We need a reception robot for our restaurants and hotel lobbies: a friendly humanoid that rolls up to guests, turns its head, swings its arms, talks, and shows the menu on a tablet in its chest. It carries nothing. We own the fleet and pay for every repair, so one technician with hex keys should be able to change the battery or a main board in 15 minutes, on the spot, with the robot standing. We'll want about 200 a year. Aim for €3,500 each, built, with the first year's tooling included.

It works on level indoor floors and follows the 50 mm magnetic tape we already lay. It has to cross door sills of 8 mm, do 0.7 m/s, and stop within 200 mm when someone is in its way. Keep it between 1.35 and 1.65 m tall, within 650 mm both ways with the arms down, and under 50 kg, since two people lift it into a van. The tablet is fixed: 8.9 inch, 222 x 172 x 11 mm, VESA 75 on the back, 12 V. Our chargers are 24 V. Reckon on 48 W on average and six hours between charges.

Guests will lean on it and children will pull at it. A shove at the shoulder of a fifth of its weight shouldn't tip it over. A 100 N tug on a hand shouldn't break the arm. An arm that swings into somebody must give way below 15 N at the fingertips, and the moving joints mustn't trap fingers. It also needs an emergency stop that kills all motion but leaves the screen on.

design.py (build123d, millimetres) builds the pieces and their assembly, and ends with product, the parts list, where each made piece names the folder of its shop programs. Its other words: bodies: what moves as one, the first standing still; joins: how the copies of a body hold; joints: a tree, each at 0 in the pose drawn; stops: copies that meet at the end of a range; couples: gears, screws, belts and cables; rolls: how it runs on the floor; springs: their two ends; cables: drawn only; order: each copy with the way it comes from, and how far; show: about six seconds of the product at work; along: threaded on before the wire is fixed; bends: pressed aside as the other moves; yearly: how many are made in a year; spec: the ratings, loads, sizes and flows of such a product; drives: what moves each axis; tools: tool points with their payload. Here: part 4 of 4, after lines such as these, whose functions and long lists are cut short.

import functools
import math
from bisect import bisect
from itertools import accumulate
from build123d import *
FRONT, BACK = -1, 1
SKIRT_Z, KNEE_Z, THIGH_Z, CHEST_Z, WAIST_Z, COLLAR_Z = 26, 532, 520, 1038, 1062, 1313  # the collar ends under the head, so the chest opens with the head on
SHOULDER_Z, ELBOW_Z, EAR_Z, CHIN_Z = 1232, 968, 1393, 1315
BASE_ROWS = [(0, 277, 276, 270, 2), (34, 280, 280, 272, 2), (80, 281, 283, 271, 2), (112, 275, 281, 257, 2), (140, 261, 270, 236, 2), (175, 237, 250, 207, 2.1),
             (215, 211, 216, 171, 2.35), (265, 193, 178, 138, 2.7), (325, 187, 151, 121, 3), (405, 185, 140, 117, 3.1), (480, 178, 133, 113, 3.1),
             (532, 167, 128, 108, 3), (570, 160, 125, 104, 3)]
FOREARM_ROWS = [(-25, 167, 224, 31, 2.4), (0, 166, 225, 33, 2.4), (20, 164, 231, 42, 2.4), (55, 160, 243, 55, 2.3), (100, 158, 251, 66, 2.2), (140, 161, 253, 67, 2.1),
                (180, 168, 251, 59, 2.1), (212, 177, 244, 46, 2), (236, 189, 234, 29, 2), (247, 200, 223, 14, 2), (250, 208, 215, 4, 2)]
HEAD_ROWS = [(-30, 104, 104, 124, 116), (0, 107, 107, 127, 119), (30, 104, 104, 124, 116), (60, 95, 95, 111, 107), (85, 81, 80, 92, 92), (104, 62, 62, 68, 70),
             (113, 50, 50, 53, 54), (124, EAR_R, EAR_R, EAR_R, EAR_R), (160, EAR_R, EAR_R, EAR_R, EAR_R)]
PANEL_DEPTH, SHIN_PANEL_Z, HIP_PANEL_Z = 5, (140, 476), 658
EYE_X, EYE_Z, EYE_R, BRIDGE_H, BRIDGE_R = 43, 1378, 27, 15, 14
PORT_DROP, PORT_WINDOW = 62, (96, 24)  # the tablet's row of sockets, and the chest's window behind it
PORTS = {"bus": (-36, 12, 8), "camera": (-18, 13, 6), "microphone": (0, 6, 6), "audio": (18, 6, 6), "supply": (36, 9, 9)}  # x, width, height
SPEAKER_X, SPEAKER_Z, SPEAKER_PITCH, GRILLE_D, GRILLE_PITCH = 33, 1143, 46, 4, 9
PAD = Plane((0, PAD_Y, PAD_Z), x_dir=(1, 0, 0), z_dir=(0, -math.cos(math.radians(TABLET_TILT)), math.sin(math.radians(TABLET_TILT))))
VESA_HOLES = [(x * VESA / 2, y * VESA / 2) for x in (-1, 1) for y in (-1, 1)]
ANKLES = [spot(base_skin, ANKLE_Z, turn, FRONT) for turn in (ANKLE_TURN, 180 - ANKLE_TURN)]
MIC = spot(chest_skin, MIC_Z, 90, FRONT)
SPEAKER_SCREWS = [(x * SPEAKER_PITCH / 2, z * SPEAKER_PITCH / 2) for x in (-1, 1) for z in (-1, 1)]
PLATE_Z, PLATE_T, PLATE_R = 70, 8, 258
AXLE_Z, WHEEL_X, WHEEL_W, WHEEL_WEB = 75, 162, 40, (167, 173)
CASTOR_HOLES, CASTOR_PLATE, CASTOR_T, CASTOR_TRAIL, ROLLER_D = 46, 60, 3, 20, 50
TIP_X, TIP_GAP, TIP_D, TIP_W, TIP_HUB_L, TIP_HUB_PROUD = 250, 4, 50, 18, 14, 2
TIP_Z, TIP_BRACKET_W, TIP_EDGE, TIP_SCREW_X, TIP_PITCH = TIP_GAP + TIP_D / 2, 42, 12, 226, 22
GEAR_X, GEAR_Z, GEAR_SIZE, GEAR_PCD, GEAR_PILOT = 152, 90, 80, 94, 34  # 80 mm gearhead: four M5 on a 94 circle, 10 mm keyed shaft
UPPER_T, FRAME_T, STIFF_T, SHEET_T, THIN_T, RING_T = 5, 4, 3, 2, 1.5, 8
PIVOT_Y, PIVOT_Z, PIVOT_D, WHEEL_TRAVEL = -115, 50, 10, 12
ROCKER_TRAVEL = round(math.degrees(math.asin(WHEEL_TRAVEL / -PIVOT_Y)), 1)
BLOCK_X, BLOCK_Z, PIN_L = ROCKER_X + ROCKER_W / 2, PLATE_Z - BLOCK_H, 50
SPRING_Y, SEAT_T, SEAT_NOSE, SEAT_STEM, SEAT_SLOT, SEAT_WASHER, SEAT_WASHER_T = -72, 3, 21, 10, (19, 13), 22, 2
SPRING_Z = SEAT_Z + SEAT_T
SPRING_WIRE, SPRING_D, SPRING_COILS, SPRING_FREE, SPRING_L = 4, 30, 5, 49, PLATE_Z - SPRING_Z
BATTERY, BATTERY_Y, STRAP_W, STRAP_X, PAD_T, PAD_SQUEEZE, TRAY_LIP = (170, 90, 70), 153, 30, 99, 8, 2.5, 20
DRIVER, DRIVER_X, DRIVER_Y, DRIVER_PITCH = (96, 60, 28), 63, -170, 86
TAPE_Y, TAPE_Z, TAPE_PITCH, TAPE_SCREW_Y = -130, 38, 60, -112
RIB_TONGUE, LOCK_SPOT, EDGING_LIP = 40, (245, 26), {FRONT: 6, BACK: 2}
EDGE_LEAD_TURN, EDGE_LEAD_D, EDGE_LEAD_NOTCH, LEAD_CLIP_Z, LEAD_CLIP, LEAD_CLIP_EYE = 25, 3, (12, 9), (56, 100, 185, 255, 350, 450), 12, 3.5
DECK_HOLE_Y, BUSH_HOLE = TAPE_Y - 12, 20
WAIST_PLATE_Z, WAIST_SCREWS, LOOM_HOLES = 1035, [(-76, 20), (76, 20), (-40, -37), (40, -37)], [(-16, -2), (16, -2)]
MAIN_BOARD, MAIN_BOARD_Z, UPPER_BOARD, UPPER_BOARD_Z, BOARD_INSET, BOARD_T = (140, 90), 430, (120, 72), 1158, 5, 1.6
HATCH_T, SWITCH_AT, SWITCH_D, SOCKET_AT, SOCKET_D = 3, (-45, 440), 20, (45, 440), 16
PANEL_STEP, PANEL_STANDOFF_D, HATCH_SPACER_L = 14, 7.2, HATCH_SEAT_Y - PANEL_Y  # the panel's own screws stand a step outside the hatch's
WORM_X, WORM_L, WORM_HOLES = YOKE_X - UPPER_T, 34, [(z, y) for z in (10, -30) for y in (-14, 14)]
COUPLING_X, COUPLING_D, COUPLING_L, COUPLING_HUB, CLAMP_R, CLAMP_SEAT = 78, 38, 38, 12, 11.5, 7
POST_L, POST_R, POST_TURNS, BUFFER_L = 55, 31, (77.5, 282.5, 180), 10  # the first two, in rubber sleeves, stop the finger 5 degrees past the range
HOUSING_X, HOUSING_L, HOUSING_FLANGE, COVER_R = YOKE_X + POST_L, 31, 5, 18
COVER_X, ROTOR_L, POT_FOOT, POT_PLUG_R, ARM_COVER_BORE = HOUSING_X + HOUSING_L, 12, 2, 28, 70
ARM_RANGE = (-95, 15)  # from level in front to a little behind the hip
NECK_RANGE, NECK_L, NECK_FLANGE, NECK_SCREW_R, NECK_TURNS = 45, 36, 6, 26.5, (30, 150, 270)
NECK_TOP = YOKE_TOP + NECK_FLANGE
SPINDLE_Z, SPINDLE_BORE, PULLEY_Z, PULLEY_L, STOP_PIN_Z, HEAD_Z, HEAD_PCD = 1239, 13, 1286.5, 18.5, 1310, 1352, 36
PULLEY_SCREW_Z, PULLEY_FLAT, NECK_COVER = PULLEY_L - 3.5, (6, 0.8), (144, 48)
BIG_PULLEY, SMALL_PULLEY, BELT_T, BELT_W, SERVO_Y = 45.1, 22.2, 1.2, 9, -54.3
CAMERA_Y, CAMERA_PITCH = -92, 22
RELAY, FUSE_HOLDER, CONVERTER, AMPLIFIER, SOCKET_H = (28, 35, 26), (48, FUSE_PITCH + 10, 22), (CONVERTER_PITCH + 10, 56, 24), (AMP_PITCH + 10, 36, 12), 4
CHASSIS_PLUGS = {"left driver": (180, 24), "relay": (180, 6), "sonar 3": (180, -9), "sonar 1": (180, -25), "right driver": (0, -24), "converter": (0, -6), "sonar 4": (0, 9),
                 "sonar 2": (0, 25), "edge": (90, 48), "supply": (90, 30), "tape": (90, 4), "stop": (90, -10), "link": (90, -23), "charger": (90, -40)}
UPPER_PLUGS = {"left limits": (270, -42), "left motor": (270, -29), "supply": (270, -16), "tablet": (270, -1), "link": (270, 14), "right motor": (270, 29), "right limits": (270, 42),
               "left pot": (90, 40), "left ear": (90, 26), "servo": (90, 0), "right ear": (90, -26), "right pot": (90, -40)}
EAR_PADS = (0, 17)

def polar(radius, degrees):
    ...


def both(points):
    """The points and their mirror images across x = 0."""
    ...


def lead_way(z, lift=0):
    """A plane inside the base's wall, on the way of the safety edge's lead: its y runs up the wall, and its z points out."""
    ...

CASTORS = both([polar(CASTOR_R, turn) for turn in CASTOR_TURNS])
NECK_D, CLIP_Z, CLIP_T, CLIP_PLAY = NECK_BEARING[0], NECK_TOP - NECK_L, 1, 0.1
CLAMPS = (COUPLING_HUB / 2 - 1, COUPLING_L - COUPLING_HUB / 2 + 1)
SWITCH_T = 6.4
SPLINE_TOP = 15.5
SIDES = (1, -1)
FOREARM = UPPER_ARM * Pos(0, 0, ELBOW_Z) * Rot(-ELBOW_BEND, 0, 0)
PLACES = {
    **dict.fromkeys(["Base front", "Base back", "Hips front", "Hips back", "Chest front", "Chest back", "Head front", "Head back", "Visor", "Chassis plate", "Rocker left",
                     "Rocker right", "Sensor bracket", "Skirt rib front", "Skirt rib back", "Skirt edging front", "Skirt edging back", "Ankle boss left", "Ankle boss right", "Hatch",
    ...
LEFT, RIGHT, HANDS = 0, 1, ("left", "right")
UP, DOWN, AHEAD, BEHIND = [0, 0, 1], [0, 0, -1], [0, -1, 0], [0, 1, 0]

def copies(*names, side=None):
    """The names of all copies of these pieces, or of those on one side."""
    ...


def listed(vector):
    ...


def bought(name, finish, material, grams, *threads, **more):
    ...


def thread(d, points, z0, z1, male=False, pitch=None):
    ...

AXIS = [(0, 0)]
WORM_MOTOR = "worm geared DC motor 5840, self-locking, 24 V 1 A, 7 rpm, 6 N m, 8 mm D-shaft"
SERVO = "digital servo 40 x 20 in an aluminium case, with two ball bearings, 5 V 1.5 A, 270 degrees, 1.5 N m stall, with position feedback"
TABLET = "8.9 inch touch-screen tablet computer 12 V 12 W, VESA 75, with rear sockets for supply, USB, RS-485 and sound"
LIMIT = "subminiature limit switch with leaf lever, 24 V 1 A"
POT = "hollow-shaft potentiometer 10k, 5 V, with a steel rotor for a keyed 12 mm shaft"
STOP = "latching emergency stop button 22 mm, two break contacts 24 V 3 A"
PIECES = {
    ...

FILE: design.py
    "Battery": bought("lithium-ion battery pack 24 V 17.5 Ah, 20 A, with protection board, thermistor, and a charging port with fuse and blocking diode", "#2a5db0 plastic", "lithium cells", 2000),
    "Wheel driver": bought("brushless motor driver 24 V 8 A with encoder input, which brakes by short circuit when its supply drops", "black paint", "aluminium", 190),
    "Tape sensor": bought("magnetic guide tape sensor 24 V 50 mA, 8 points, RS-485", "aluminium", "aluminium", 130, thread(4, both([(TAPE_PITCH / 2, 0)]), 0, -8)),
    "Cable bush": bought("nylon snap bush for a 20 mm hole", "black plastic", "PA6", 1),
    "Skirt edging front": bought("clip-on EPDM safety edge for 4 mm panels, 12 x 14, with a contact strip, an 8k2 end resistor and a plug, made to length", "black rubber", "rubber EPDM", 150),
    "Skirt edging back": bought("EPDM edge trim for 4 mm panels, 8 x 14, cut to length", "black rubber", "rubber EPDM", 82),
    "Stud spacer": bought("steel spacer 5.3 x 8 x 9", "zinc steel", "steel", 2),
    **dict.fromkeys(["Stud washer", "Skirt washer", "Knee washer"], bought("large washer ISO 7093 5.3 x 15 x 1.2", "zinc steel", "steel", 1.5)),
    "Hatch spacer": bought(f"hexagon spacer M4 x {HATCH_SPACER_L}, male and female", "zinc steel", "steel", 0.3 * HATCH_SPACER_L, thread(4, AXIS, 0, -8, True),
                           thread(4, AXIS, HATCH_SPACER_L, HATCH_SPACER_L - 7)),
    "Panel standoff": bought(f"self-clinching standoff M4 x {HATCH_SPACER_L}, for a 7.2 mm hole", "zinc steel", "steel", 2.7, thread(4, AXIS, HATCH_SPACER_L, 0)),
    "Rivet nut": bought("flush blind rivet nut M4, for a 6 mm hole", "zinc steel", "steel", 1.2, thread(4, AXIS, 0, -10)),
    "Loom clip": bought("push-mount stand-off cable clip for a 16 mm bundle and a 5 mm hole", "black plastic", "PA6", 1.2, flexible=True),
    "Lead clip": bought("bond-on cable clip for a 3 mm lead, with a 12 mm foot", "white plastic", "PA6", 0.35),
    "Sonar": bought("ultrasonic distance sensor 5 V 15 mA, 19 mm, sealed, with a 10 degree collar", "black plastic", "ABS", 9),
    "Main switch": bought("rotary main switch, two poles, 24 V 20 A", "black plastic", "PA6", 28, thread(SWITCH_D, AXIS, 0, -12, True, 1)),
    "Switch nut": bought("panel nut M20x1", "nickel", "brass", 7, thread(SWITCH_D, AXIS, 0, 4, pitch=1)),
    "Charging socket": bought("charging socket GX16, 3 pins, 30 V 5 A", "nickel", "zinc", 12, thread(SOCKET_D, AXIS, 0, -12, True, 1)),
    "Socket nut": bought("panel nut M16x1", "nickel", "brass", 3.5, thread(SOCKET_D, AXIS, 0, 3, pitch=1)),
    "Motor relay": bought("motor relay, two poles, 24 V 30 A, coil 24 V 70 mA", "black plastic", "PA6", 40),
    "Fuse holder": bought("blade fuse holder with three separate ways, fuses of 20 A, 7.5 A and 7.5 A, and a bar for the minus", "black plastic", "PA6", 60),
    "Converter": bought("DC-DC converter 24 V to 12 V 5 A", "aluminium", "aluminium", 150),
    "Amplifier": bought("stereo amplifier module 12 V, 2 x 5 W", "black plastic", "ABS", 25),
    "Tablet": bought(TABLET, "black plastic", "ABS", 560, thread(4, VESA_HOLES, 0, 7)), "Screen": bought(TABLET, "#bfe3f2 plastic", "glass", 70),
    "Microphone": bought("electret microphone 6 mm, 3 V, in a rubber sleeve", "black rubber", "rubber", 0.5),
    "Stop button": bought(STOP, "#c0281e plastic", "PA6", 25, thread(22, AXIS, 0, -14, True, 1)), "Stop contacts": bought(STOP, "black plastic", "PA6", 30, thread(22, AXIS, 0, 12, pitch=1)),
    "Speaker": bought("loudspeaker 57 mm, 4 ohm 5 W", "black paint", "steel", 85, thread(3, SPEAKER_SCREWS, 0, 5)),
    "Worm gearmotor": bought(WORM_MOTOR, "zinc steel", "zinc", 340, thread(4, WORM_HOLES, 0, -8)),
    "Worm shaft": bought(WORM_MOTOR, "steel", "steel", 19),
    "Slip coupling": {**bought("slip coupling 38 x 38, set to 5 N m, with an Oldham disc for 1 mm of offset and clamp hubs for D-shafts of 8 and 12", "aluminium", "aluminium", 130),
                      "threads": [{"male": False, "d": 4, "pitch": 0.7, "from": [CLAMP_R, -0.75, z], "to": [CLAMP_R, -13, z]} for z in CLAMPS]},
    "Potentiometer": bought(POT, "black plastic", "PA6", 10), "Potentiometer rotor": bought(POT, "steel", "steel", 18),
    "Housing post": bought("round steel spacer M5 x 55, 10 across, male and female, with a hexagon", "zinc steel", "steel", 34, thread(5, AXIS, 0, -UPPER_T, True),
                           thread(5, AXIS, POST_L, POST_L - 10)),
    "Limit switch": bought(LIMIT, "black plastic", "PA6", 2), "Limit lever": bought(LIMIT, "steel", "stainless spring steel 301", 0.2, flexible=True),
    "Spindle bush": bought("rubber cable sleeve for a 13 mm bore", "black rubber", "rubber", 0.9), "Ear bush": bought("rubber cable sleeve for a 14 mm hole", "black rubber", "rubber", 0.7),
    "Buffer": bought("rubber sleeve 9.7 x 13 x 10, 90 Shore A", "black rubber", "rubber", 0.7),
    "Hose ferrule": bought("rubber ferrule for a 9 mm hose", "black rubber", "rubber", 0.8),
    "Stop post": bought("steel spacer 5.3 x 12 x 40", "zinc steel", "steel", 28.6),
    "Circlip": bought("circlip DIN 471 17 x 1", "blackened steel", "spring steel", 0.8, flexible=True),
    "Servo": bought(SERVO, "black paint", "aluminium", 70), "Servo spline": bought(SERVO, "brass", "brass", 3, thread(3, AXIS, SPLINE_TOP, SPLINE_TOP - 7)),
    "Neck pulley": {**bought("3GT timing pulley, 48 teeth, bore 20", "aluminium", "aluminium", 50),
                    "threads": [{"male": False, "d": 4, "pitch": 0.7, "from": [16, 0, PULLEY_SCREW_Z], "to": [NECK_D / 2, 0, PULLEY_SCREW_Z]}]},
    "Servo pulley": bought("3GT timing pulley, 24 teeth, for a 25-tooth servo spline", "aluminium", "aluminium", 11),
    "Belt": bought("3GT timing belt 219 x 9", "black rubber", "rubber", 5),
    "Camera": bought("USB camera module 2 megapixel, 5 V 0.2 A", "black plastic", "ABS", 18, thread(3, [(x * CAMERA_PITCH / 2, 0) for x in (-1, 1)], 0, 6)),
    "Ear spacer": bought("nylon spacer 3.2 x 6 x 6", "white plastic", "PA6", 0.15),
}


# ---------------------------------------------------------------- what moves and what holds
def join(how, names, *others, side=None):
    """Joins every copy of these pieces to every one of the other copies."""
    return [[copy, other, how] for copy in copies(*names, side=side) for other in others]

def arm_joins(side):
    rocker, n = f"Rocker {HANDS[side]}-1", side + 1
    upper, lower = [copies(f"{limb} A", f"{limb} B", side=side) for limb in ("Upper arm", "Forearm")]
    top, end = copies("Hose ferrule", side=side)
    return [*join("press", ["Pivot bush"], rocker, side=side), *join("clamp", ["Slip coupling"], f"Worm shaft-{n}", f"Shoulder shaft-{n}", side=side),
            *join("press", ["Shoulder bearing inner", "Finger"], f"Shoulder shaft-{n}", side=side),
            *join("press", ["Button ring"], f"Arm hub-{n}", f"Shoulder button-{n}", side=side), *join("press", ["Lens ring"], f"Ear lens-{n}", f"Ear cup-{n}", side=side),
            *[[buffer, post, "press"] for buffer, post in zip(copies("Buffer", side=side), copies("Housing post", side=side))],
            [*upper, "glue"], [*lower, "glue"], *join("glue", [f"Arm bone {HANDS[side]}"], *upper, *lower),
            *join("glue", ["Arm cover", "Outer arm strip", "Inner arm strip"], *upper, side=side), *join("glue", ["Wrist button", "Outer hand strip", "Inner hand strip"], *lower, side=side),
            *[[top, shell, "glue"] for shell in upper], *[[end, shell, "glue"] for shell in lower]]


BODIES = {"chassis": ["Chassis plate-1"],
          "head": copies("Neck spindle", "Neck bearing inner", "Lower bearing inner", "Circlip", "Neck spacer", "Neck pulley", "Pulley set screw", "Stop pin", "Head bracket",
                         "Head bracket screw", "Spindle bush", "Ear nut", "Ear bush", "Camera", "Camera screw", "Ear cup", "Ear spacer", "Ear board", "Ear screw", "Ear lens",
                         "Lens ring", "Head front", "Head back", "Visor", "Crown strip", "Head screw"),
          "neck servo": copies("Servo spline", "Servo pulley", "Servo pulley screw")}
JOINTS = [{"name": "neck", "type": "hinge", "on": "chassis", "moves": "head", "at": [0, 0, NECK_TOP], "axis": UP, "range": [-NECK_RANGE, NECK_RANGE]},
          {"name": "neck servo", "type": "hinge", "on": "chassis", "moves": "neck servo", "at": [0, SERVO_Y, PULLEY_Z], "axis": UP}]
# The lower half of the rockers' swing is used only where the floor falls away.
for side, hand in enumerate(HANDS):
    BODIES[f"{hand} rocker"] = [f"Rocker {hand}-1", *copies("Pivot bush", "Gearmotor", "Gearmotor screw", "Spring seat", "Spring bolt", "Droop washer", "Droop screw", side=side)]
    BODIES[f"{hand} wheel"] = copies("Gearmotor shaft", "Wheel key", "Wheel hub", "Hub washer", "Hub screw", "Wheel", "Wheel screw", side=side)
    BODIES[f"{hand} tip roller"] = copies("Tip roller", side=side)
    BODIES[f"{hand} arm"] = copies("Worm shaft", "Slip coupling", "Coupling screw", "Shoulder shaft", "Finger", "Shoulder bearing inner", "Bearing spacer", "Arm key", "Potentiometer rotor",
                                   "Arm hub", "Bone washer", "Bone screw", "Arm washer", "Arm screw", "Button ring", "Shoulder button", "Upper arm A", "Upper arm B", "Arm cover",
                                   "Outer arm strip", "Inner arm strip", "Forearm A", "Forearm B", "Outer hand strip", "Inner hand strip", "Hose ferrule", "Wrist button",
                                   side=side) + [f"Arm bone {hand}-1"]
    JOINTS += [{"name": f"{hand} springing", "type": "hinge", "on": "chassis", "moves": f"{hand} rocker", "at": [SIDES[side] * BLOCK_X, PIVOT_Y, PIVOT_Z], "axis": [1, 0, 0],
                "range": [-ROCKER_TRAVEL, ROCKER_TRAVEL]},
               {"name": f"{hand} wheel", "type": "hinge", "on": f"{hand} rocker", "moves": f"{hand} wheel", "at": [SIDES[side] * GEAR_X, 0, AXLE_Z], "axis": [1, 0, 0]},
               {"name": f"{hand} tip roller", "type": "hinge", "on": "chassis", "moves": f"{hand} tip roller", "at": [SIDES[side] * TIP_X, 0, TIP_Z], "axis": [1, 0, 0]},
               {"name": f"{hand} shoulder", "type": "hinge", "on": "chassis", "moves": f"{hand} arm", "at": [SIDES[side] * HOUSING_X, 0, SHOULDER_Z], "axis": [1, 0, 0],
                "range": list(ARM_RANGE)}]
for n, (x, y) in enumerate(CASTORS, 1):
    BODIES[f"castor fork {n}"], BODIES[f"castor roller {n}"] = [f"Castor fork-{n}"], [f"Castor roller-{n}"]
    JOINTS += [{"name": f"swivel {n}", "type": "hinge", "on": "chassis", "moves": f"castor fork {n}", "at": listed((x, y, PLATE_Z - 12)), "axis": UP},
               {"name": f"roller {n}", "type": "hinge", "on": f"castor fork {n}", "moves": f"castor roller {n}", "at": listed((x, y + CASTOR_TRAIL, ROLLER_D / 2)), "axis": [1, 0, 0]}]

HIPS, TUBES = copies("Hips front", "Hips back"), copies("Column tube")
JOINS = [*join("glue", ["Skirt rib front", "Skirt edging front", "Seam key", "Ankle boss left", "Ankle boss right", "Sonar", "Lead clip"], "Base front-1"),
         *join("press", ["Pivot block dowel"], "Pivot block-1", side=LEFT), *join("press", ["Pivot block dowel"], "Pivot block-2", side=RIGHT),
         *join("glue", ["Skirt rib back", "Skirt edging back"], "Base back-1"), [*HIPS, "glue"], *join("glue", ["Waist ring", "Knee ring", "Hip strip"], *HIPS),
         *join("glue", ["Flank strip", "Shoulder strip"], "Chest front-1"),
         *join("glue", ["Visor", "Crown strip", "Ear cup"], "Head front-1"), ["Stop doubler-1", "Chest back-1", "glue"], ["Battery pad-1", "Battery tray-1", "glue"],
         *join("weld", ["Bridge", "Rung", "Knee plate", "Waist plate", "Top plate"], *TUBES),
         # Each gusset has 3 mm fillets to the bridge, all along its outer face and on its inner face at the feet, and 2 mm welds up both corners of the tube and round its tip.
         # The tube is welded to the bridge on its three free sides, so no bead lies under the gusset.
         *[[gusset, other, "weld"] for gusset, tube in zip(copies("Column gusset"), TUBES) for other in ("Bridge-1", tube)],
         *[[nut, TUBES[at.position.X < 0], "crimp"] for nut, at in zip(copies("Rivet nut"), PLACES["Rivet nut"])],
         *join("snap", ["Loom clip"], "Rung-2", side=0), *join("snap", ["Loom clip"], "Rung-3", side=1),
         *join("press", ["Panel standoff"], "Switch panel-1"), *join("press", ["Module nut"], "Board tray-1"), *join("press", ["Ear nut", "Ear bush"], "Head bracket-1"), ["Spindle bush-1", "Neck spindle-1", "press"],
         *join("press", ["Standoff"], "Board tray-1", side=0), *join("press", ["Standoff"], "Chest tray-1", side=1), *join("press", ["Cover nut", "Amplifier nut"], "Chest tray-1"),
         *[[bush, plate, "press"] for bush, plate in zip(copies("Cable bush"), ("Chassis plate-1", "Waist plate-1", "Waist plate-1", "Chest tray-1"))],
         ["Microphone-1", "Chest front-1", "press"], *join("press", ["Neck bearing inner", "Lower bearing inner", "Stop pin"], "Neck spindle-1"),
         *arm_joins(LEFT), *arm_joins(RIGHT)]


# ---------------------------------------------------------------- wiring
HOSE_BOW, PLUG_DEPTH = (266, 42, 1043), 4  # where the arm's hose stands furthest out; how far a wire reaches into its plug


def lead(d, *way, finish="black rubber"):
    """A cable along these corners, rounded to 3.5 diameters. A body's name among them says what carries the corners after it."""
    body, corners = "chassis", []
    for item in way:
        if isinstance(item, str):
            body = item
        else:
            corners.append((body, Vector(item)))
    runs = [b - a for (_, a), (_, b) in zip(corners, corners[1:])]
    cuts = [0, *[3.5 * d * math.tan(math.radians(a.get_angle(b)) / 2) for a, b in zip(runs, runs[1:])], 0]
    through = []
    for (first, a), (second, b), run, head, tail in zip(corners, corners[1:], runs, cuts, cuts[1:]):
        along_run, spare = run.normalized(), run.length - head - tail
        ends = [(first, a + along_run * head), (second, b - along_run * tail)] if spare > 1 else [(second, a + run * (head / (head + tail)))]
        through += [[carrier, listed(point), listed(along_run)] for carrier, point in ends]
    return {"d": d, "finish": finish, "through": through}


def twin(cable):
    """Two single wires side by side."""
    return [{**cable, "through": [[body, listed(v + way * cable["d"] / math.sqrt(8) for v in point), heading] for body, point, heading in cable["through"]]} for way in (-1, 1)]


def terminal(copy, point, way, run):
    """Where a cable leaves a part, and its first corner."""
    name, n = copy.rsplit("-", 1)
    return [(PLACES[name][int(n) - 1] * Pos(at)).position for at in (Vector(point), Vector(point) + Vector(way) * run)]


def edge_point(size, edge, offset):
    """A point on a board's edge."""
    return tuple(Vector(size[edge % 180 > 0] / 2, offset).rotate(Axis.Z, edge))[:2]


def plug(board, name, run):
    size, (edge, offset) = (MAIN_BOARD, CHASSIS_PLUGS[name]) if board == "Chassis" else (UPPER_BOARD, UPPER_PLUGS[name])
    return terminal(f"{board} board-1", (*edge_point([v - 2 * PLUG_DEPTH for v in size], edge, offset), BOARD_T + 3), polar(1, edge), run + PLUG_DEPTH)


def socket(copy, size, x, y, run):
    return terminal(copy, (x, y, size[2] + SOCKET_H), UP, run)


def tablet(port, run):
    return terminal("Tablet-1", (PORTS[port][0], -PORT_DROP, 0), DOWN, run)


def fuse(way, end, run):
    """A terminal of the fuse holder: end is 1 for the upper row and -1 for the lower."""
    return socket("Fuse holder-1", FUSE_HOLDER, {"upper board": -10, "main": 0, "chassis board": 10}[way], 7 * end, run)


def loom(bush, x, y, low, high):
    """Up the front of the column and through a bush of the waist plate: power on the left, signals on the right."""
    return [(LOOM_HOLES[bush][0] + x, LOOM_HOLES[bush][1] + y, z) for z in (low, high)]


def edge_lead():
    """From the safety edge up through the rib's notch and the clips, and across to the chassis board at its own height."""
    clips = [at for copy in copies("Lead clip") for at in terminal(copy, (0, 10, LEAD_CLIP_EYE), AHEAD, 20)]
    ledge = lead_way(SHIN_PANEL_Z[0] + 8, LEAD_CLIP_EYE + 1).origin
    return lead(EDGE_LEAD_D, lead_way(SKIRT_Z + 8, 2).origin, *sorted([*clips, ledge], key=lambda at: at.Z), (135, -45, 494), (112, 60, 515), *plug("Chassis", "edge", 40)[::-1],
                finish="#e0b000 plastic")


def limb_cables(side):
    s, hand, n = SIDES[side], HANDS[side], side + 1
    rear_switch, front_switch = sorted(copies("Limit switch", side=side), key=lambda copy: -terminal(copy, (0, 0, 0), UP, 0)[0].Y)
    switch_leads = [terminal(copy, (6.5, y, -SWITCH_T / 2), (1, 0, 0), 10) for copy, y in ((rear_switch, 3 * s), (rear_switch, -3 * s), (front_switch, 0))]
    top, end = [terminal(copy, (0, 0, 0), UP, 1) for copy in copies("Hose ferrule", side=side)]
    return [
        lead(6, *socket(f"Wheel driver-{n}", DRIVER, 20 * s, 0, 50), (88 * s, -73, 157), f"{hand} rocker", (88 * s, -73, 105), (88 * s, -50, 105)),
        lead(4, *plug("Chassis", f"{hand} driver", 40), (110 * s, 0, 300), (DRIVER_X * s, DRIVER_Y, 170), socket(f"Wheel driver-{n}", DRIVER, 0, 0, 0)[0], finish="grey plastic"),
        *[lead(3, *plug("Chassis", f"sonar {k}", run), (s * (70 + run), -10, 480), *terminal(f"Sonar-{k}", (0, 0, -20), DOWN, 25)[::-1], finish="grey plastic")
          for k, run in ((n, 28), (n + 2, 36))],
        lead(3.5, *plug("Upper", f"{hand} motor", 32), (24 * s, 30, 1090), (24 * s, 0, 1090), *terminal(f"Worm gearmotor-{n}", (-103, 0, -WORM_L / 2), (-1, 0, 0), 39)[::-1]),
        lead(2.5, *plug("Upper", f"{hand} limits", 24), (88 * s, 56, 1098), (116 * s, 48, 1170), *switch_leads[0][::-1], finish="grey plastic"),
        *twin(lead(1.4, *switch_leads[1], (HOUSING_X * s - 3 * s, 40, 1184), (HOUSING_X * s - 3 * s, -40, 1184), *switch_leads[2][::-1], finish="grey plastic")),
        lead(2.5, *plug("Upper", f"{hand} pot", 14), (58 * s, 72, 1208), (58 * s, 72, 1096), (92 * s, 66, 1086), (104 * s, 14, 1130),
             *terminal(f"Potentiometer-{n}", (-POT_PLUG_R, 0, -6), DOWN, 12)[::-1], finish="grey plastic"),
        lead(2.5, *plug("Upper", f"{hand} ear", 23), (3 * s, 60, 1217), (3 * s, 2, 1217), "head", (3 * s, 2, EAR_Z), *terminal(f"Ear board-{n}", (0, 0, -30), UP, 41),
             *terminal(f"Ear board-{n}", (*EAR_PADS, BOARD_T), UP, 9.4)[::-1], finish="grey plastic"),
        # A slack loop lets the chest's back be held off while its speaker is plugged in.
        lead(2.5, *socket("Amplifier-1", AMPLIFIER, -12 * s, 0, 14), (22 * s, 17, 1101), (22 * s, 80, 1101), (84 * s, 80, 1084), (84 * s, 80, 1066), (10 * s, 80, 1066), (10 * s, 89.5, 1096),
             (SPEAKER_X * s, 89.5, 1096), (SPEAKER_X * s, 89.5, SPEAKER_Z - 24)),
        # The hose that hangs outside the arm is trim and carries nothing; it stands among the cables
        {"d": 9, "finish": "black rubber", "through": [[f"{hand} arm", listed(top[0]), listed((top[1] - top[0]) + Vector(0, 0, -1.2))],
                                                       [f"{hand} arm", [HOSE_BOW[0] * s, *HOSE_BOW[1:]], DOWN],
                                                       [f"{hand} arm", listed(end[0]), listed((end[0] - end[1]) + Vector(0, 0, -0.6))]]}]


# Supply rails; every power cable has two cores, and the short link from the motor relay to the fuse holder is two single wires.
#   24 V 20 A: battery, 20 A fuse, main switch, and on to the motor relay and back to the fuse holder (all 2.5 mm2); from its 7.5 A fuse to the chassis board (1.3 mm2).
#     The charging socket goes to the pack's own fused port, whose diode keeps the socket's pins dead; its third pin tells the chassis board not to drive.
#   24 V motor rail, 16 A at the peak: motor relay to both wheel drivers and to the fuse holder (2.5 mm2); from its other 7.5 A fuse to the upper board (1.3 mm2).
#     The stop button lies in the relay's coil circuit: it cuts wheels, shoulders and neck, and the wheel drivers then brake. Each board has a 4 A fuse of its own.
#   12 V 5 A: converter, fed from the chassis board, to the tablet and the amplifier. It stays on when the stop button is pressed.
#   5 V: the chassis board's regulator feeds the four sonars; the upper board's (3 A) feeds the servo, the potentiometers and the ear lamps; the tablet's USB feeds the camera.
# Wheel motors (3.8 A, 6.6 at the peak) with their Hall sensors and encoders: one cable each to a wheel driver, which the chassis board commands and reads.
# Shoulder motors (1 A): two H-bridges on the upper board, which also reads their potentiometers and limit switches. The shoulders need no brake: the worms lock.
# The safety edge on the skirt's front goes to the chassis board, which drops the motor relay at a touch or a broken lead.
#   It leads the shell by 3 mm, so it is no bumper: the sonars guard the way. The robot runs at full speed only while they see 800 mm free (it stops in 120 to 160),
#   and nearer than that it creeps at 80 mm a second, from which it stops within the edge's lead.
# One RS-485 bus joins tape sensor, chassis board, upper board and tablet. The chassis board biases it; it runs through the upper board's sockets, so it works with that board cut off.
# The tablet also feeds the amplifier and its speakers, and takes the microphone.
# On each board, leads of unlike pin-out have plugs of another series or pin count, so none fits a socket in which it would do harm.
CABLES = [
    lead(7, *terminal("Battery-1", (55, -32, BATTERY[2] + 8), UP, 45), (26, 100, 280), *fuse("main", -1, 25)[::-1], finish="#c0281e plastic"),
    lead(7, *fuse("main", 1, 26), *terminal("Main switch-1", (0, -8, -19), (0, -1, 0), 27)[::-1], finish="#c0281e plastic"),
    lead(7, *terminal("Main switch-1", (-8, 0, -22), (-1, 0, 0), 26), (79, 89.5, 408), (76, 104.5, 372), *socket("Motor relay-1", RELAY, -4, 3, 25)[::-1], finish="#c0281e plastic"),
    lead(7, *terminal("Main switch-1", (8, 0, -22), (1, 0, 0), 28), *fuse("chassis board", 1, 26)[::-1], finish="#c0281e plastic"),
    lead(5.5, *fuse("chassis board", -1, 26), (-27, 101, 331), (-8, 86, 420), (-8, 86, 506), *plug("Chassis", "supply", 36)[::-1], finish="#c0281e plastic"),
    *twin(lead(3.5, *socket("Motor relay-1", RELAY, 4, -4, 25), *fuse("upper board", 1, 29)[::-1], finish="#c0281e plastic")),
    lead(4, *terminal("Charging socket-1", (0, -6, -15), (0, -1, 0), 130), *terminal("Battery-1", (45, -32, BATTERY[2] + 8), UP, 50)[::-1]),
    lead(2.5, *terminal("Charging socket-1", (0, 6, -15), (0, 1, 0), 20), (-42, 84, 495), *plug("Chassis", "charger", 20)[::-1], finish="grey plastic"),
    lead(7, *socket("Motor relay-1", RELAY, -4, -4, 25), (72, 100, 255), (72, -40, 255), (DRIVER_X - 10, DRIVER_Y, 165), socket("Wheel driver-1", DRIVER, -10, 0, 0)[0], finish="#c0281e plastic"),
    lead(6, *socket("Wheel driver-1", DRIVER, -22, 7, 25), *socket("Wheel driver-2", DRIVER, 22, 7, 25)[::-1], finish="#c0281e plastic"),
    lead(2.5, *plug("Chassis", "relay", 22), (92, 76, 378), (58, 80, 372), *socket("Motor relay-1", RELAY, 4, 4, 12)[::-1], finish="grey plastic"),
    lead(4, *plug("Chassis", "converter", 24), (-94, 92, 370), *socket("Converter-1", CONVERTER, 15, 0, 16)[::-1], finish="#c0281e plastic"),
    lead(5.5, *fuse("upper board", -1, 24), (20, 90, 262), *loom(1, 4, 0, 262, 1080), *plug("Upper", "supply", 42)[::-1], finish="#c0281e plastic"),
    lead(4, *socket("Converter-1", CONVERTER, -15, 0, 16), (8, 90, 262), *loom(1, -2, -3, 262, 1100), *tablet("supply", 60)[::-1], finish="#c0281e plastic"),
    lead(3, *socket("Converter-1", CONVERTER, -5, 0, 14), (-4, 90, 270), *loom(1, -2, 3, 270, 1120), *socket("Amplifier-1", AMPLIFIER, -4, 0, 26)[::-1], finish="#c0281e plastic"),
    lead(4, *plug("Chassis", "tape", 42), (-4, -20, 517), (0, -20, 290), (0, DECK_HOLE_Y + 2, 200), (0, DECK_HOLE_Y + 2, TAPE_Z + 13), finish="grey plastic"),
    edge_lead(),
    # The stop button's lead hangs in a slack loop too.
    *twin(lead(2, *plug("Chassis", "stop", 50), *loom(0, 4, 0, 525, 1072), (-4, 70, 1072), (-66, 70, 1072), (-66, 98, 1072), (0, 98, 1072), (0, 77, 1130),
               *terminal("Stop contacts-1", (0, 23, 29), (0, 1, 0), 20)[::-1], finish="#e0b000 plastic")),
    lead(4, *plug("Chassis", "link", 55), *loom(0, -3, 0, 530, 1086), *plug("Upper", "link", 36)[::-1], finish="grey plastic"),
    lead(3, *plug("Upper", "tablet", 28), (1, -30, 1094), *tablet("bus", 60)[::-1], finish="grey plastic"),
    lead(2.5, *plug("Upper", "servo", 20), (0, 25, 1214), (10, 10, 1205), (10, SERVO_Y, 1205), terminal("Servo-1", (10, 0, -27), UP, 0)[0], finish="grey plastic"),
    lead(3, *tablet("audio", 60), *socket("Amplifier-1", AMPLIFIER, 4, 0, 40)[::-1]),
    *twin(lead(1.2, *tablet("microphone", 50), *terminal("Microphone-1", (0, 0, 0), DOWN, 25)[::-1])),
    lead(4, *tablet("camera", 60), (0, -3, 1180), "head", (0, -3, EYE_Z), terminal("Camera-1", (0, 0, -STIFF_T - 2), UP, 0)[0]),
    *limb_cables(LEFT), *limb_cables(RIGHT)]


# ---------------------------------------------------------------- order of assembly
def first(copy):
    return {"put": [copy]}


def put(what, way, travel=60, side=None):
    """One step: all copies of a piece, those on one side, or a list of copies."""
    return {"put": copies(what, side=side) if isinstance(what, str) else what, "from": listed(way), "travel": travel}


def group(name, steps, way, travel):
    return [{"group": name, "steps": steps}, put([f"@{name}"], way, travel)]


def along_own(name, travel, side=None, sign=1):
    """One step for each copy, along its own z."""
    return [put([copy], (b - a), travel) for copy in copies(name, side=side) for a, b in [terminal(copy, (0, 0, 0), UP, sign)]]


def drive_steps(side):
    out, back, hand = [SIDES[side], 0, 0], [-SIDES[side], 0, 0], HANDS[side]
    return [*group(f"{hand} drive", [first(f"Rocker {hand}-1"), *along_own("Pivot bush", 20, side), put(copies("Gearmotor", "Gearmotor shaft", side=side), back, 140),
                                     put("Gearmotor screw", out, 50, side), put("Wheel key", UP, 70, side),
                                     *[put(name, out, 60, side) for name in ("Wheel hub", "Hub washer", "Hub screw", "Wheel", "Wheel screw")],
                                     put("Spring seat", UP, 120, side), put("Spring bolt", DOWN, 40, side), put("Rocker spring", UP, 120, side)], DOWN, 160),
            put("Pivot pin", out, 160, side), put("Pivot set screw", DOWN, 60, side), *[put(name, UP, 80, side) for name in ("Droop washer", "Droop screw")],
            *group(f"{hand} tip roller", [first(f"Tip bracket-{side + 1}"), put(copies("Tip roller", "Tip roller hub", side=side), out, 30), put("Tip bolt", out, 50, side),
                                          put("Tip nut", back, 50, side)], DOWN, 90), put("Tip bracket screw", DOWN, 90, side)]


def shoulder_steps(side):
    """Both bearings are pressed onto the shaft by their inner rings, the second once the shaft lies in the housing."""
    out, back, hand, n = [SIDES[side], 0, 0], [-SIDES[side], 0, 0], HANDS[side], side + 1
    inboard, outboard = zip(*[copies(f"Shoulder bearing {ring}", side=side) for ring in ("outer", "inner")])
    a, b = terminal(f"Shoulder shaft-{n}", (0, 0, 0), (1, 0, 0), 1)
    motor_clamp, shaft_clamp = along_own("Coupling screw", 60, side)
    return [{"put": copies("Worm gearmotor", "Worm shaft", side=side), "path": [[-22 * SIDES[side], 0, 0], [0, 0, -120]]},
            put("Worm screw", out, 40, side), put("Slip coupling", out, 40, side), motor_clamp, *[put(name, out, 70, side) for name in ("Housing post", "Buffer")],
            *group(f"{hand} shoulder unit", [first(f"Shoulder housing-{n}"),
                                             *[put(list(pair), back, 30) for pair in zip(copies("Limit switch", side=side), copies("Limit lever", side=side))],
                                             put("Limit switch screw", back, 30, side),
                                             *group(f"{hand} shoulder shaft", [first(f"Shoulder shaft-{n}"), put("Finger", b - a, 40, side), put(list(inboard), out, 80),
                                                                               put("Bearing spacer", out, 80, side)], back, 100), put(list(outboard), out, 60)], out, 40),
            put("Housing screw", out, 120, side), shaft_clamp, put("Shoulder cover", out, 60, side), put("Arm key", b - a, 90, side),
            put(copies("Potentiometer", "Potentiometer rotor", side=side), out, 60), put("Shoulder cover screw", out, 60, side)]


def arm_steps(side):
    out, hand = [SIDES[side], 0, 0], HANDS[side]
    ahead, forward = [b - a for limb in ("Upper arm", "Forearm") for a, b in [terminal(f"{limb} A-{side + 1}", (0, 0, 0), AHEAD, 1)]]
    shells = [put("Upper arm A", ahead, 100, side), *[put(name, -ahead, 130, side) for name in ("Arm cover", "Outer arm strip", "Inner arm strip", "Upper arm B")],
              put("Forearm A", forward, 100, side), *[put(name, -forward, 100, side) for name in ("Outer hand strip", "Inner hand strip", "Forearm B")]]
    return [*group(f"{hand} arm", [first(f"Arm hub-{side + 1}"), put(f"Arm bone {hand}", out, 30), *[put(name, out, 30, side) for name in ("Bone washer", "Bone screw", "Button ring")], *shells,
                                   *along_own("Hose ferrule", 40, side), *along_own("Wrist button", 30, side)], out, 150),
            *[put(name, out, 100, side) for name in ("Arm washer", "Arm screw", "Shoulder button")]]


ORDER = [
    first("Chassis plate-1"),
    *[step for side, hand in enumerate(HANDS) for step in group(f"{hand} pivot block", [first(f"Pivot block-{side + 1}"), put("Pivot block dowel", UP, 30, side)], DOWN, 60)],
    put("Pivot block screw", UP, 90), *drive_steps(LEFT), *drive_steps(RIGHT),
    *[put([f"Castor {part}-{n}" for part in ("plate", "fork", "roller")], DOWN, 90) for n in range(1, len(CASTORS) + 1)], put("Castor screw", DOWN, 90),
    *[put(name, UP, 120) for name in ("Battery tray", "Battery pad", "Wheel driver", "Driver screw", "Stud spacer", "Stud washer", "Stud screw")], put(["Cable bush-1"], UP, 100),
    *group("tape sensor", [first("Sensor bracket-1"), put("Tape sensor", AHEAD, 30), put("Tape sensor screw", BEHIND, 40)], DOWN, 80), put("Sensor bracket screw", DOWN, 90),
    *group("column", [first("Bridge-1"), put("Column tube", UP), put("Column gusset", UP, 100), put("Rung", AHEAD, 160, 0), put("Knee plate", UP, 700), put(["Rung-3"], AHEAD, 160),
                      put("Waist plate", UP, 260), put("Top plate", UP, 30),
                      *along_own("Rivet nut", 20), put("Loom clip", AHEAD, 20), put(["Cable bush-2", "Cable bush-3"], UP, 100),
                      put("Knee pin", UP), put("Knee washer", DOWN), put("Knee screw", DOWN)], UP, 120),
    put("Foot screw", UP, 120), put("Foot nut", DOWN, 90),
    *group("board tray", [first("Board tray-1"), put("Standoff", AHEAD, 20, 0), put("Module nut", AHEAD, 20), put("Hatch post", BEHIND, 20), put("Hatch post screw", AHEAD, 20),
                          put(copies("Chassis board", "Motor relay", "Fuse holder", "Converter"), BEHIND, 40),
                          put("Board screw", BEHIND, 40, 0), put("Module screw", BEHIND, 40)], BEHIND, 200), put("Tray screw", BEHIND, 200, 0),
    *group("switches", [first("Switch panel-1"), put("Panel standoff", AHEAD, 20), put(copies("Main switch", "Charging socket"), BEHIND, 40),
                        put(copies("Switch nut", "Socket nut"), AHEAD, 40)], BEHIND, 220),
    put("Panel screw", BEHIND, 200), put("Hatch spacer", BEHIND, 200),
    *group("hips", [first("Hips front-1"), put(copies("Waist ring", "Knee ring", "Hip strip"), BEHIND, 160), put("Hips back", BEHIND, 160)], UP, 780),
    put("Waist washer", UP, 260), put("Waist screw", UP, 260),
    *group("chest tray", [first("Chest tray-1"), put("Standoff", AHEAD, 20, 1), put("Cover nut", AHEAD, 80), put("Amplifier nut", BEHIND, 80),
                          put(["Cable bush-4"], BEHIND, 80), put("Upper board", BEHIND, 80),
                          put("Board screw", BEHIND, 80, 1), put("Amplifier", AHEAD, 30), put("Amplifier screw", AHEAD, 30)], BEHIND, 280), put("Tray screw", BEHIND, 280, 1),
    *group("shoulders", [first("Yoke-1"), *shoulder_steps(LEFT), *shoulder_steps(RIGHT),
                         put("Neck housing", UP, 80), put("Neck screw", UP, 60),
                         *group("spindle", [first("Neck spindle-1"), put("Stop pin", BEHIND, 40), put("Neck pulley", DOWN, 80), put("Pulley set screw", [1, 0, 0], 30),
                                            put("Neck spacer", DOWN, 80), put(copies("Neck bearing outer", "Neck bearing inner"), DOWN, 60)], UP, 100),
                         put(copies("Lower bearing outer", "Lower bearing inner"), DOWN, 130), put("Circlip", DOWN, 130),
                         put(copies("Servo", "Servo spline"), UP, 120), *[put(name, UP, 100) for name in ("Servo washer", "Servo screw", "Servo pulley")],
                         # The closed belt is slipped over the spindle onto the neck pulley. The servo pulley lies in its loop as it goes onto the spline, and is screwed on after.
                         # The servo, loose until then, is pulled tight and screwed fast
                         {"put": ["Belt-1"], "in_place": "wound"}, put("Servo pulley screw", UP, 100)], AHEAD, 400),
    *[put(name, UP, 120) for name in ("Yoke screw", "Stop post", "Neck cover", "Stop post screw")],
    *group("head frame", [first("Head bracket-1"), *along_own("Ear nut", 30), *along_own("Ear bush", 30), put("Camera", AHEAD, 30), put("Camera screw", BEHIND, 140),
                          *[put(name, [SIDES[side], 0, 0], 50, side) for side in (LEFT, RIGHT) for name in ("Ear cup", "Ear spacer", "Ear board", "Ear screw")]], UP, 40),
    put("Head bracket screw", UP, 100), put("Spindle bush", UP, 100),
    *group("face", [first("Head front-1"), put("Visor", BEHIND, 150), put("Crown strip", BEHIND, 30)], AHEAD, 320), put("Head back", BEHIND, 320), put("Head screw", BEHIND, 260),
    *[step for side, hand in enumerate(HANDS)
      for step in group(f"{hand} lens", [first(f"Ear lens-{side + 1}"), put("Lens ring", [-SIDES[side], 0, 0], 10, side)], [SIDES[side], 0, 0], 160)],
    # The chest closes under the finished head, and opens again with head and arms in place.
    *group("chest front", [first("Chest front-1"), put(copies("Flank strip", "Shoulder strip"), BEHIND, 30), put("Microphone", MIC.z_dir, 60), put(copies("Tablet", "Screen"), PAD.z_dir, 40),
                           put(copies("Tablet bracket left", "Tablet bracket right"), BEHIND, 160), put("Tablet screw", -PAD.z_dir, 200)], AHEAD, 380),
    *[put([copy for copy in copies("Bracket screw")[side::2]], [SIDES[side], 0, 0], 240) for side in (LEFT, RIGHT)],
    *group("chest back", [first("Chest back-1"), put("Stop doubler", AHEAD, 130), put("Stop button", BEHIND, 40), put("Stop contacts", AHEAD, 130), put("Speaker", AHEAD, 130),
                          put("Speaker screw", BEHIND, 30)], BEHIND, 300), put("Cover screw", BEHIND, 200),
    *arm_steps(LEFT), *arm_steps(RIGHT),
    # The battery and the two halves of the base go on last, and so come off first for service. The front's leads are plugged in from behind, while the back is off.
    {"put": ["Battery-1"], "path": [[0, 0, TRAY_LIP], [0, 200, 0]]}, put("Battery strap", UP, 120), put("Strap screw", UP, 120),
    *group("base front", [first("Base front-1"), put("Skirt rib front", BEHIND, 320), *along_own("Lead clip", 15), put("Seam key", BEHIND, 60), put("Skirt edging front", DOWN, 30),
                          *along_own("Sonar", 120), put("Ankle boss left", ANKLES[0].z_dir, 120), put("Ankle boss right", ANKLES[1].z_dir, 120)], AHEAD, 320),
    put("Skirt washer", UP, 200), put("Skirt screw", UP, 200),
    *group("base back", [first("Base back-1"), put("Skirt rib back", AHEAD, 320), put("Skirt edging back", DOWN, 30)], BEHIND, 320),
    put("Hatch", BEHIND, 200), put("Hatch screw", BEHIND, 200)]

product = {
    "name": "Humanoid reception robot",
    "yearly": 200,
    "pieces": PIECES,
    "bodies": BODIES,
    "joins": JOINS,
    "joints": JOINTS,
    "stops": [{"joint": f"{hand} springing", "at": way * ROCKER_TRAVEL, "between": [f"{name}-{n}", "Chassis plate-1"]}
              for n, hand in enumerate(HANDS, 1) for way, name in ((-1, "Droop washer"), (1, "Spring seat"))],
    "couples": [{"follows": "neck servo", "drive": "neck", "between": ["Servo pulley-1", "Neck pulley-1"], "belt": "Belt-1"}],
    "bends": [[lever, f"Finger-{side + 1}"] for side in (LEFT, RIGHT) for lever in copies("Limit lever", side=side)],
    "springs": [{"copy": f"Rocker spring-{side + 1}", "from": [f"{hand} rocker", [SIDES[side] * BLOCK_X, SPRING_Y, SPRING_Z]],
                 "to": ["chassis", [SIDES[side] * BLOCK_X, SPRING_Y, SPRING_Z + SPRING_L]]} for side, hand in enumerate(HANDS)],
    "rolls": {"along": AHEAD, "wheels": [*[[f"{hand} wheel", f"Wheel-{n}"] for n, hand in enumerate(HANDS, 1)], *[[f"roller {n}", f"Castor roller-{n}"] for n in range(1, len(CASTORS) + 1)]]},
    "drives": [*[{"joint": f"{hand} wheel", "by": [f"Gearmotor-{n}", f"Gearmotor shaft-{n}"], "rated": 4.6, "peak": 8, "speed": 600} for n, hand in enumerate(HANDS, 1)],
               # The worm gearmotors give 6 N m, and 7 at the peak; the slip couplings pass 5.
               *[{"joint": f"{hand} shoulder", "by": [f"Worm gearmotor-{n}", f"Worm shaft-{n}"], "rated": 5, "peak": 5, "speed": 42} for n, hand in enumerate(HANDS, 1)],
               {"joint": "neck", "by": ["Servo-1", "Servo spline-1"], "rated": 1.2, "peak": 2.8, "speed": 60}],
    # The mitten hands grip nothing and carry no load.
    "tools": [{"on": f"Forearm A-{side + 1}", "at": listed((FOREARM * Pos(SIDES[side] * 211, 0, -FOREARM_ROWS[-1][0])).position), "payload_kg": 0} for side in (LEFT, RIGHT)],
    "cables": CABLES,
    "order": ORDER,
    "show": [{"move": {"roll": 500}, "seconds": 1.3}, {"light": True, "seconds": 0.2},
             {"move": {"neck": 40, "left shoulder": -70, "right shoulder": -30}, "seconds": 1.7},
             {"move": {"neck": -40, "left shoulder": -30, "right shoulder": -85}, "seconds": 1.4},
             {"move": {"neck": 0, "left shoulder": 0, "right shoulder": 0}, "seconds": 2.1}],
    "spec": {"size": [2 * (BASE_ROWS[1][1] + EDGING_LIP[FRONT]), None, EAR_Z + HEAD_ROWS[1][1]], "grams": 45000, "volts": 24, "watts": 48, "run_hours": 6, "mates": [["Tablet-1", "VESA 75"]]},
}
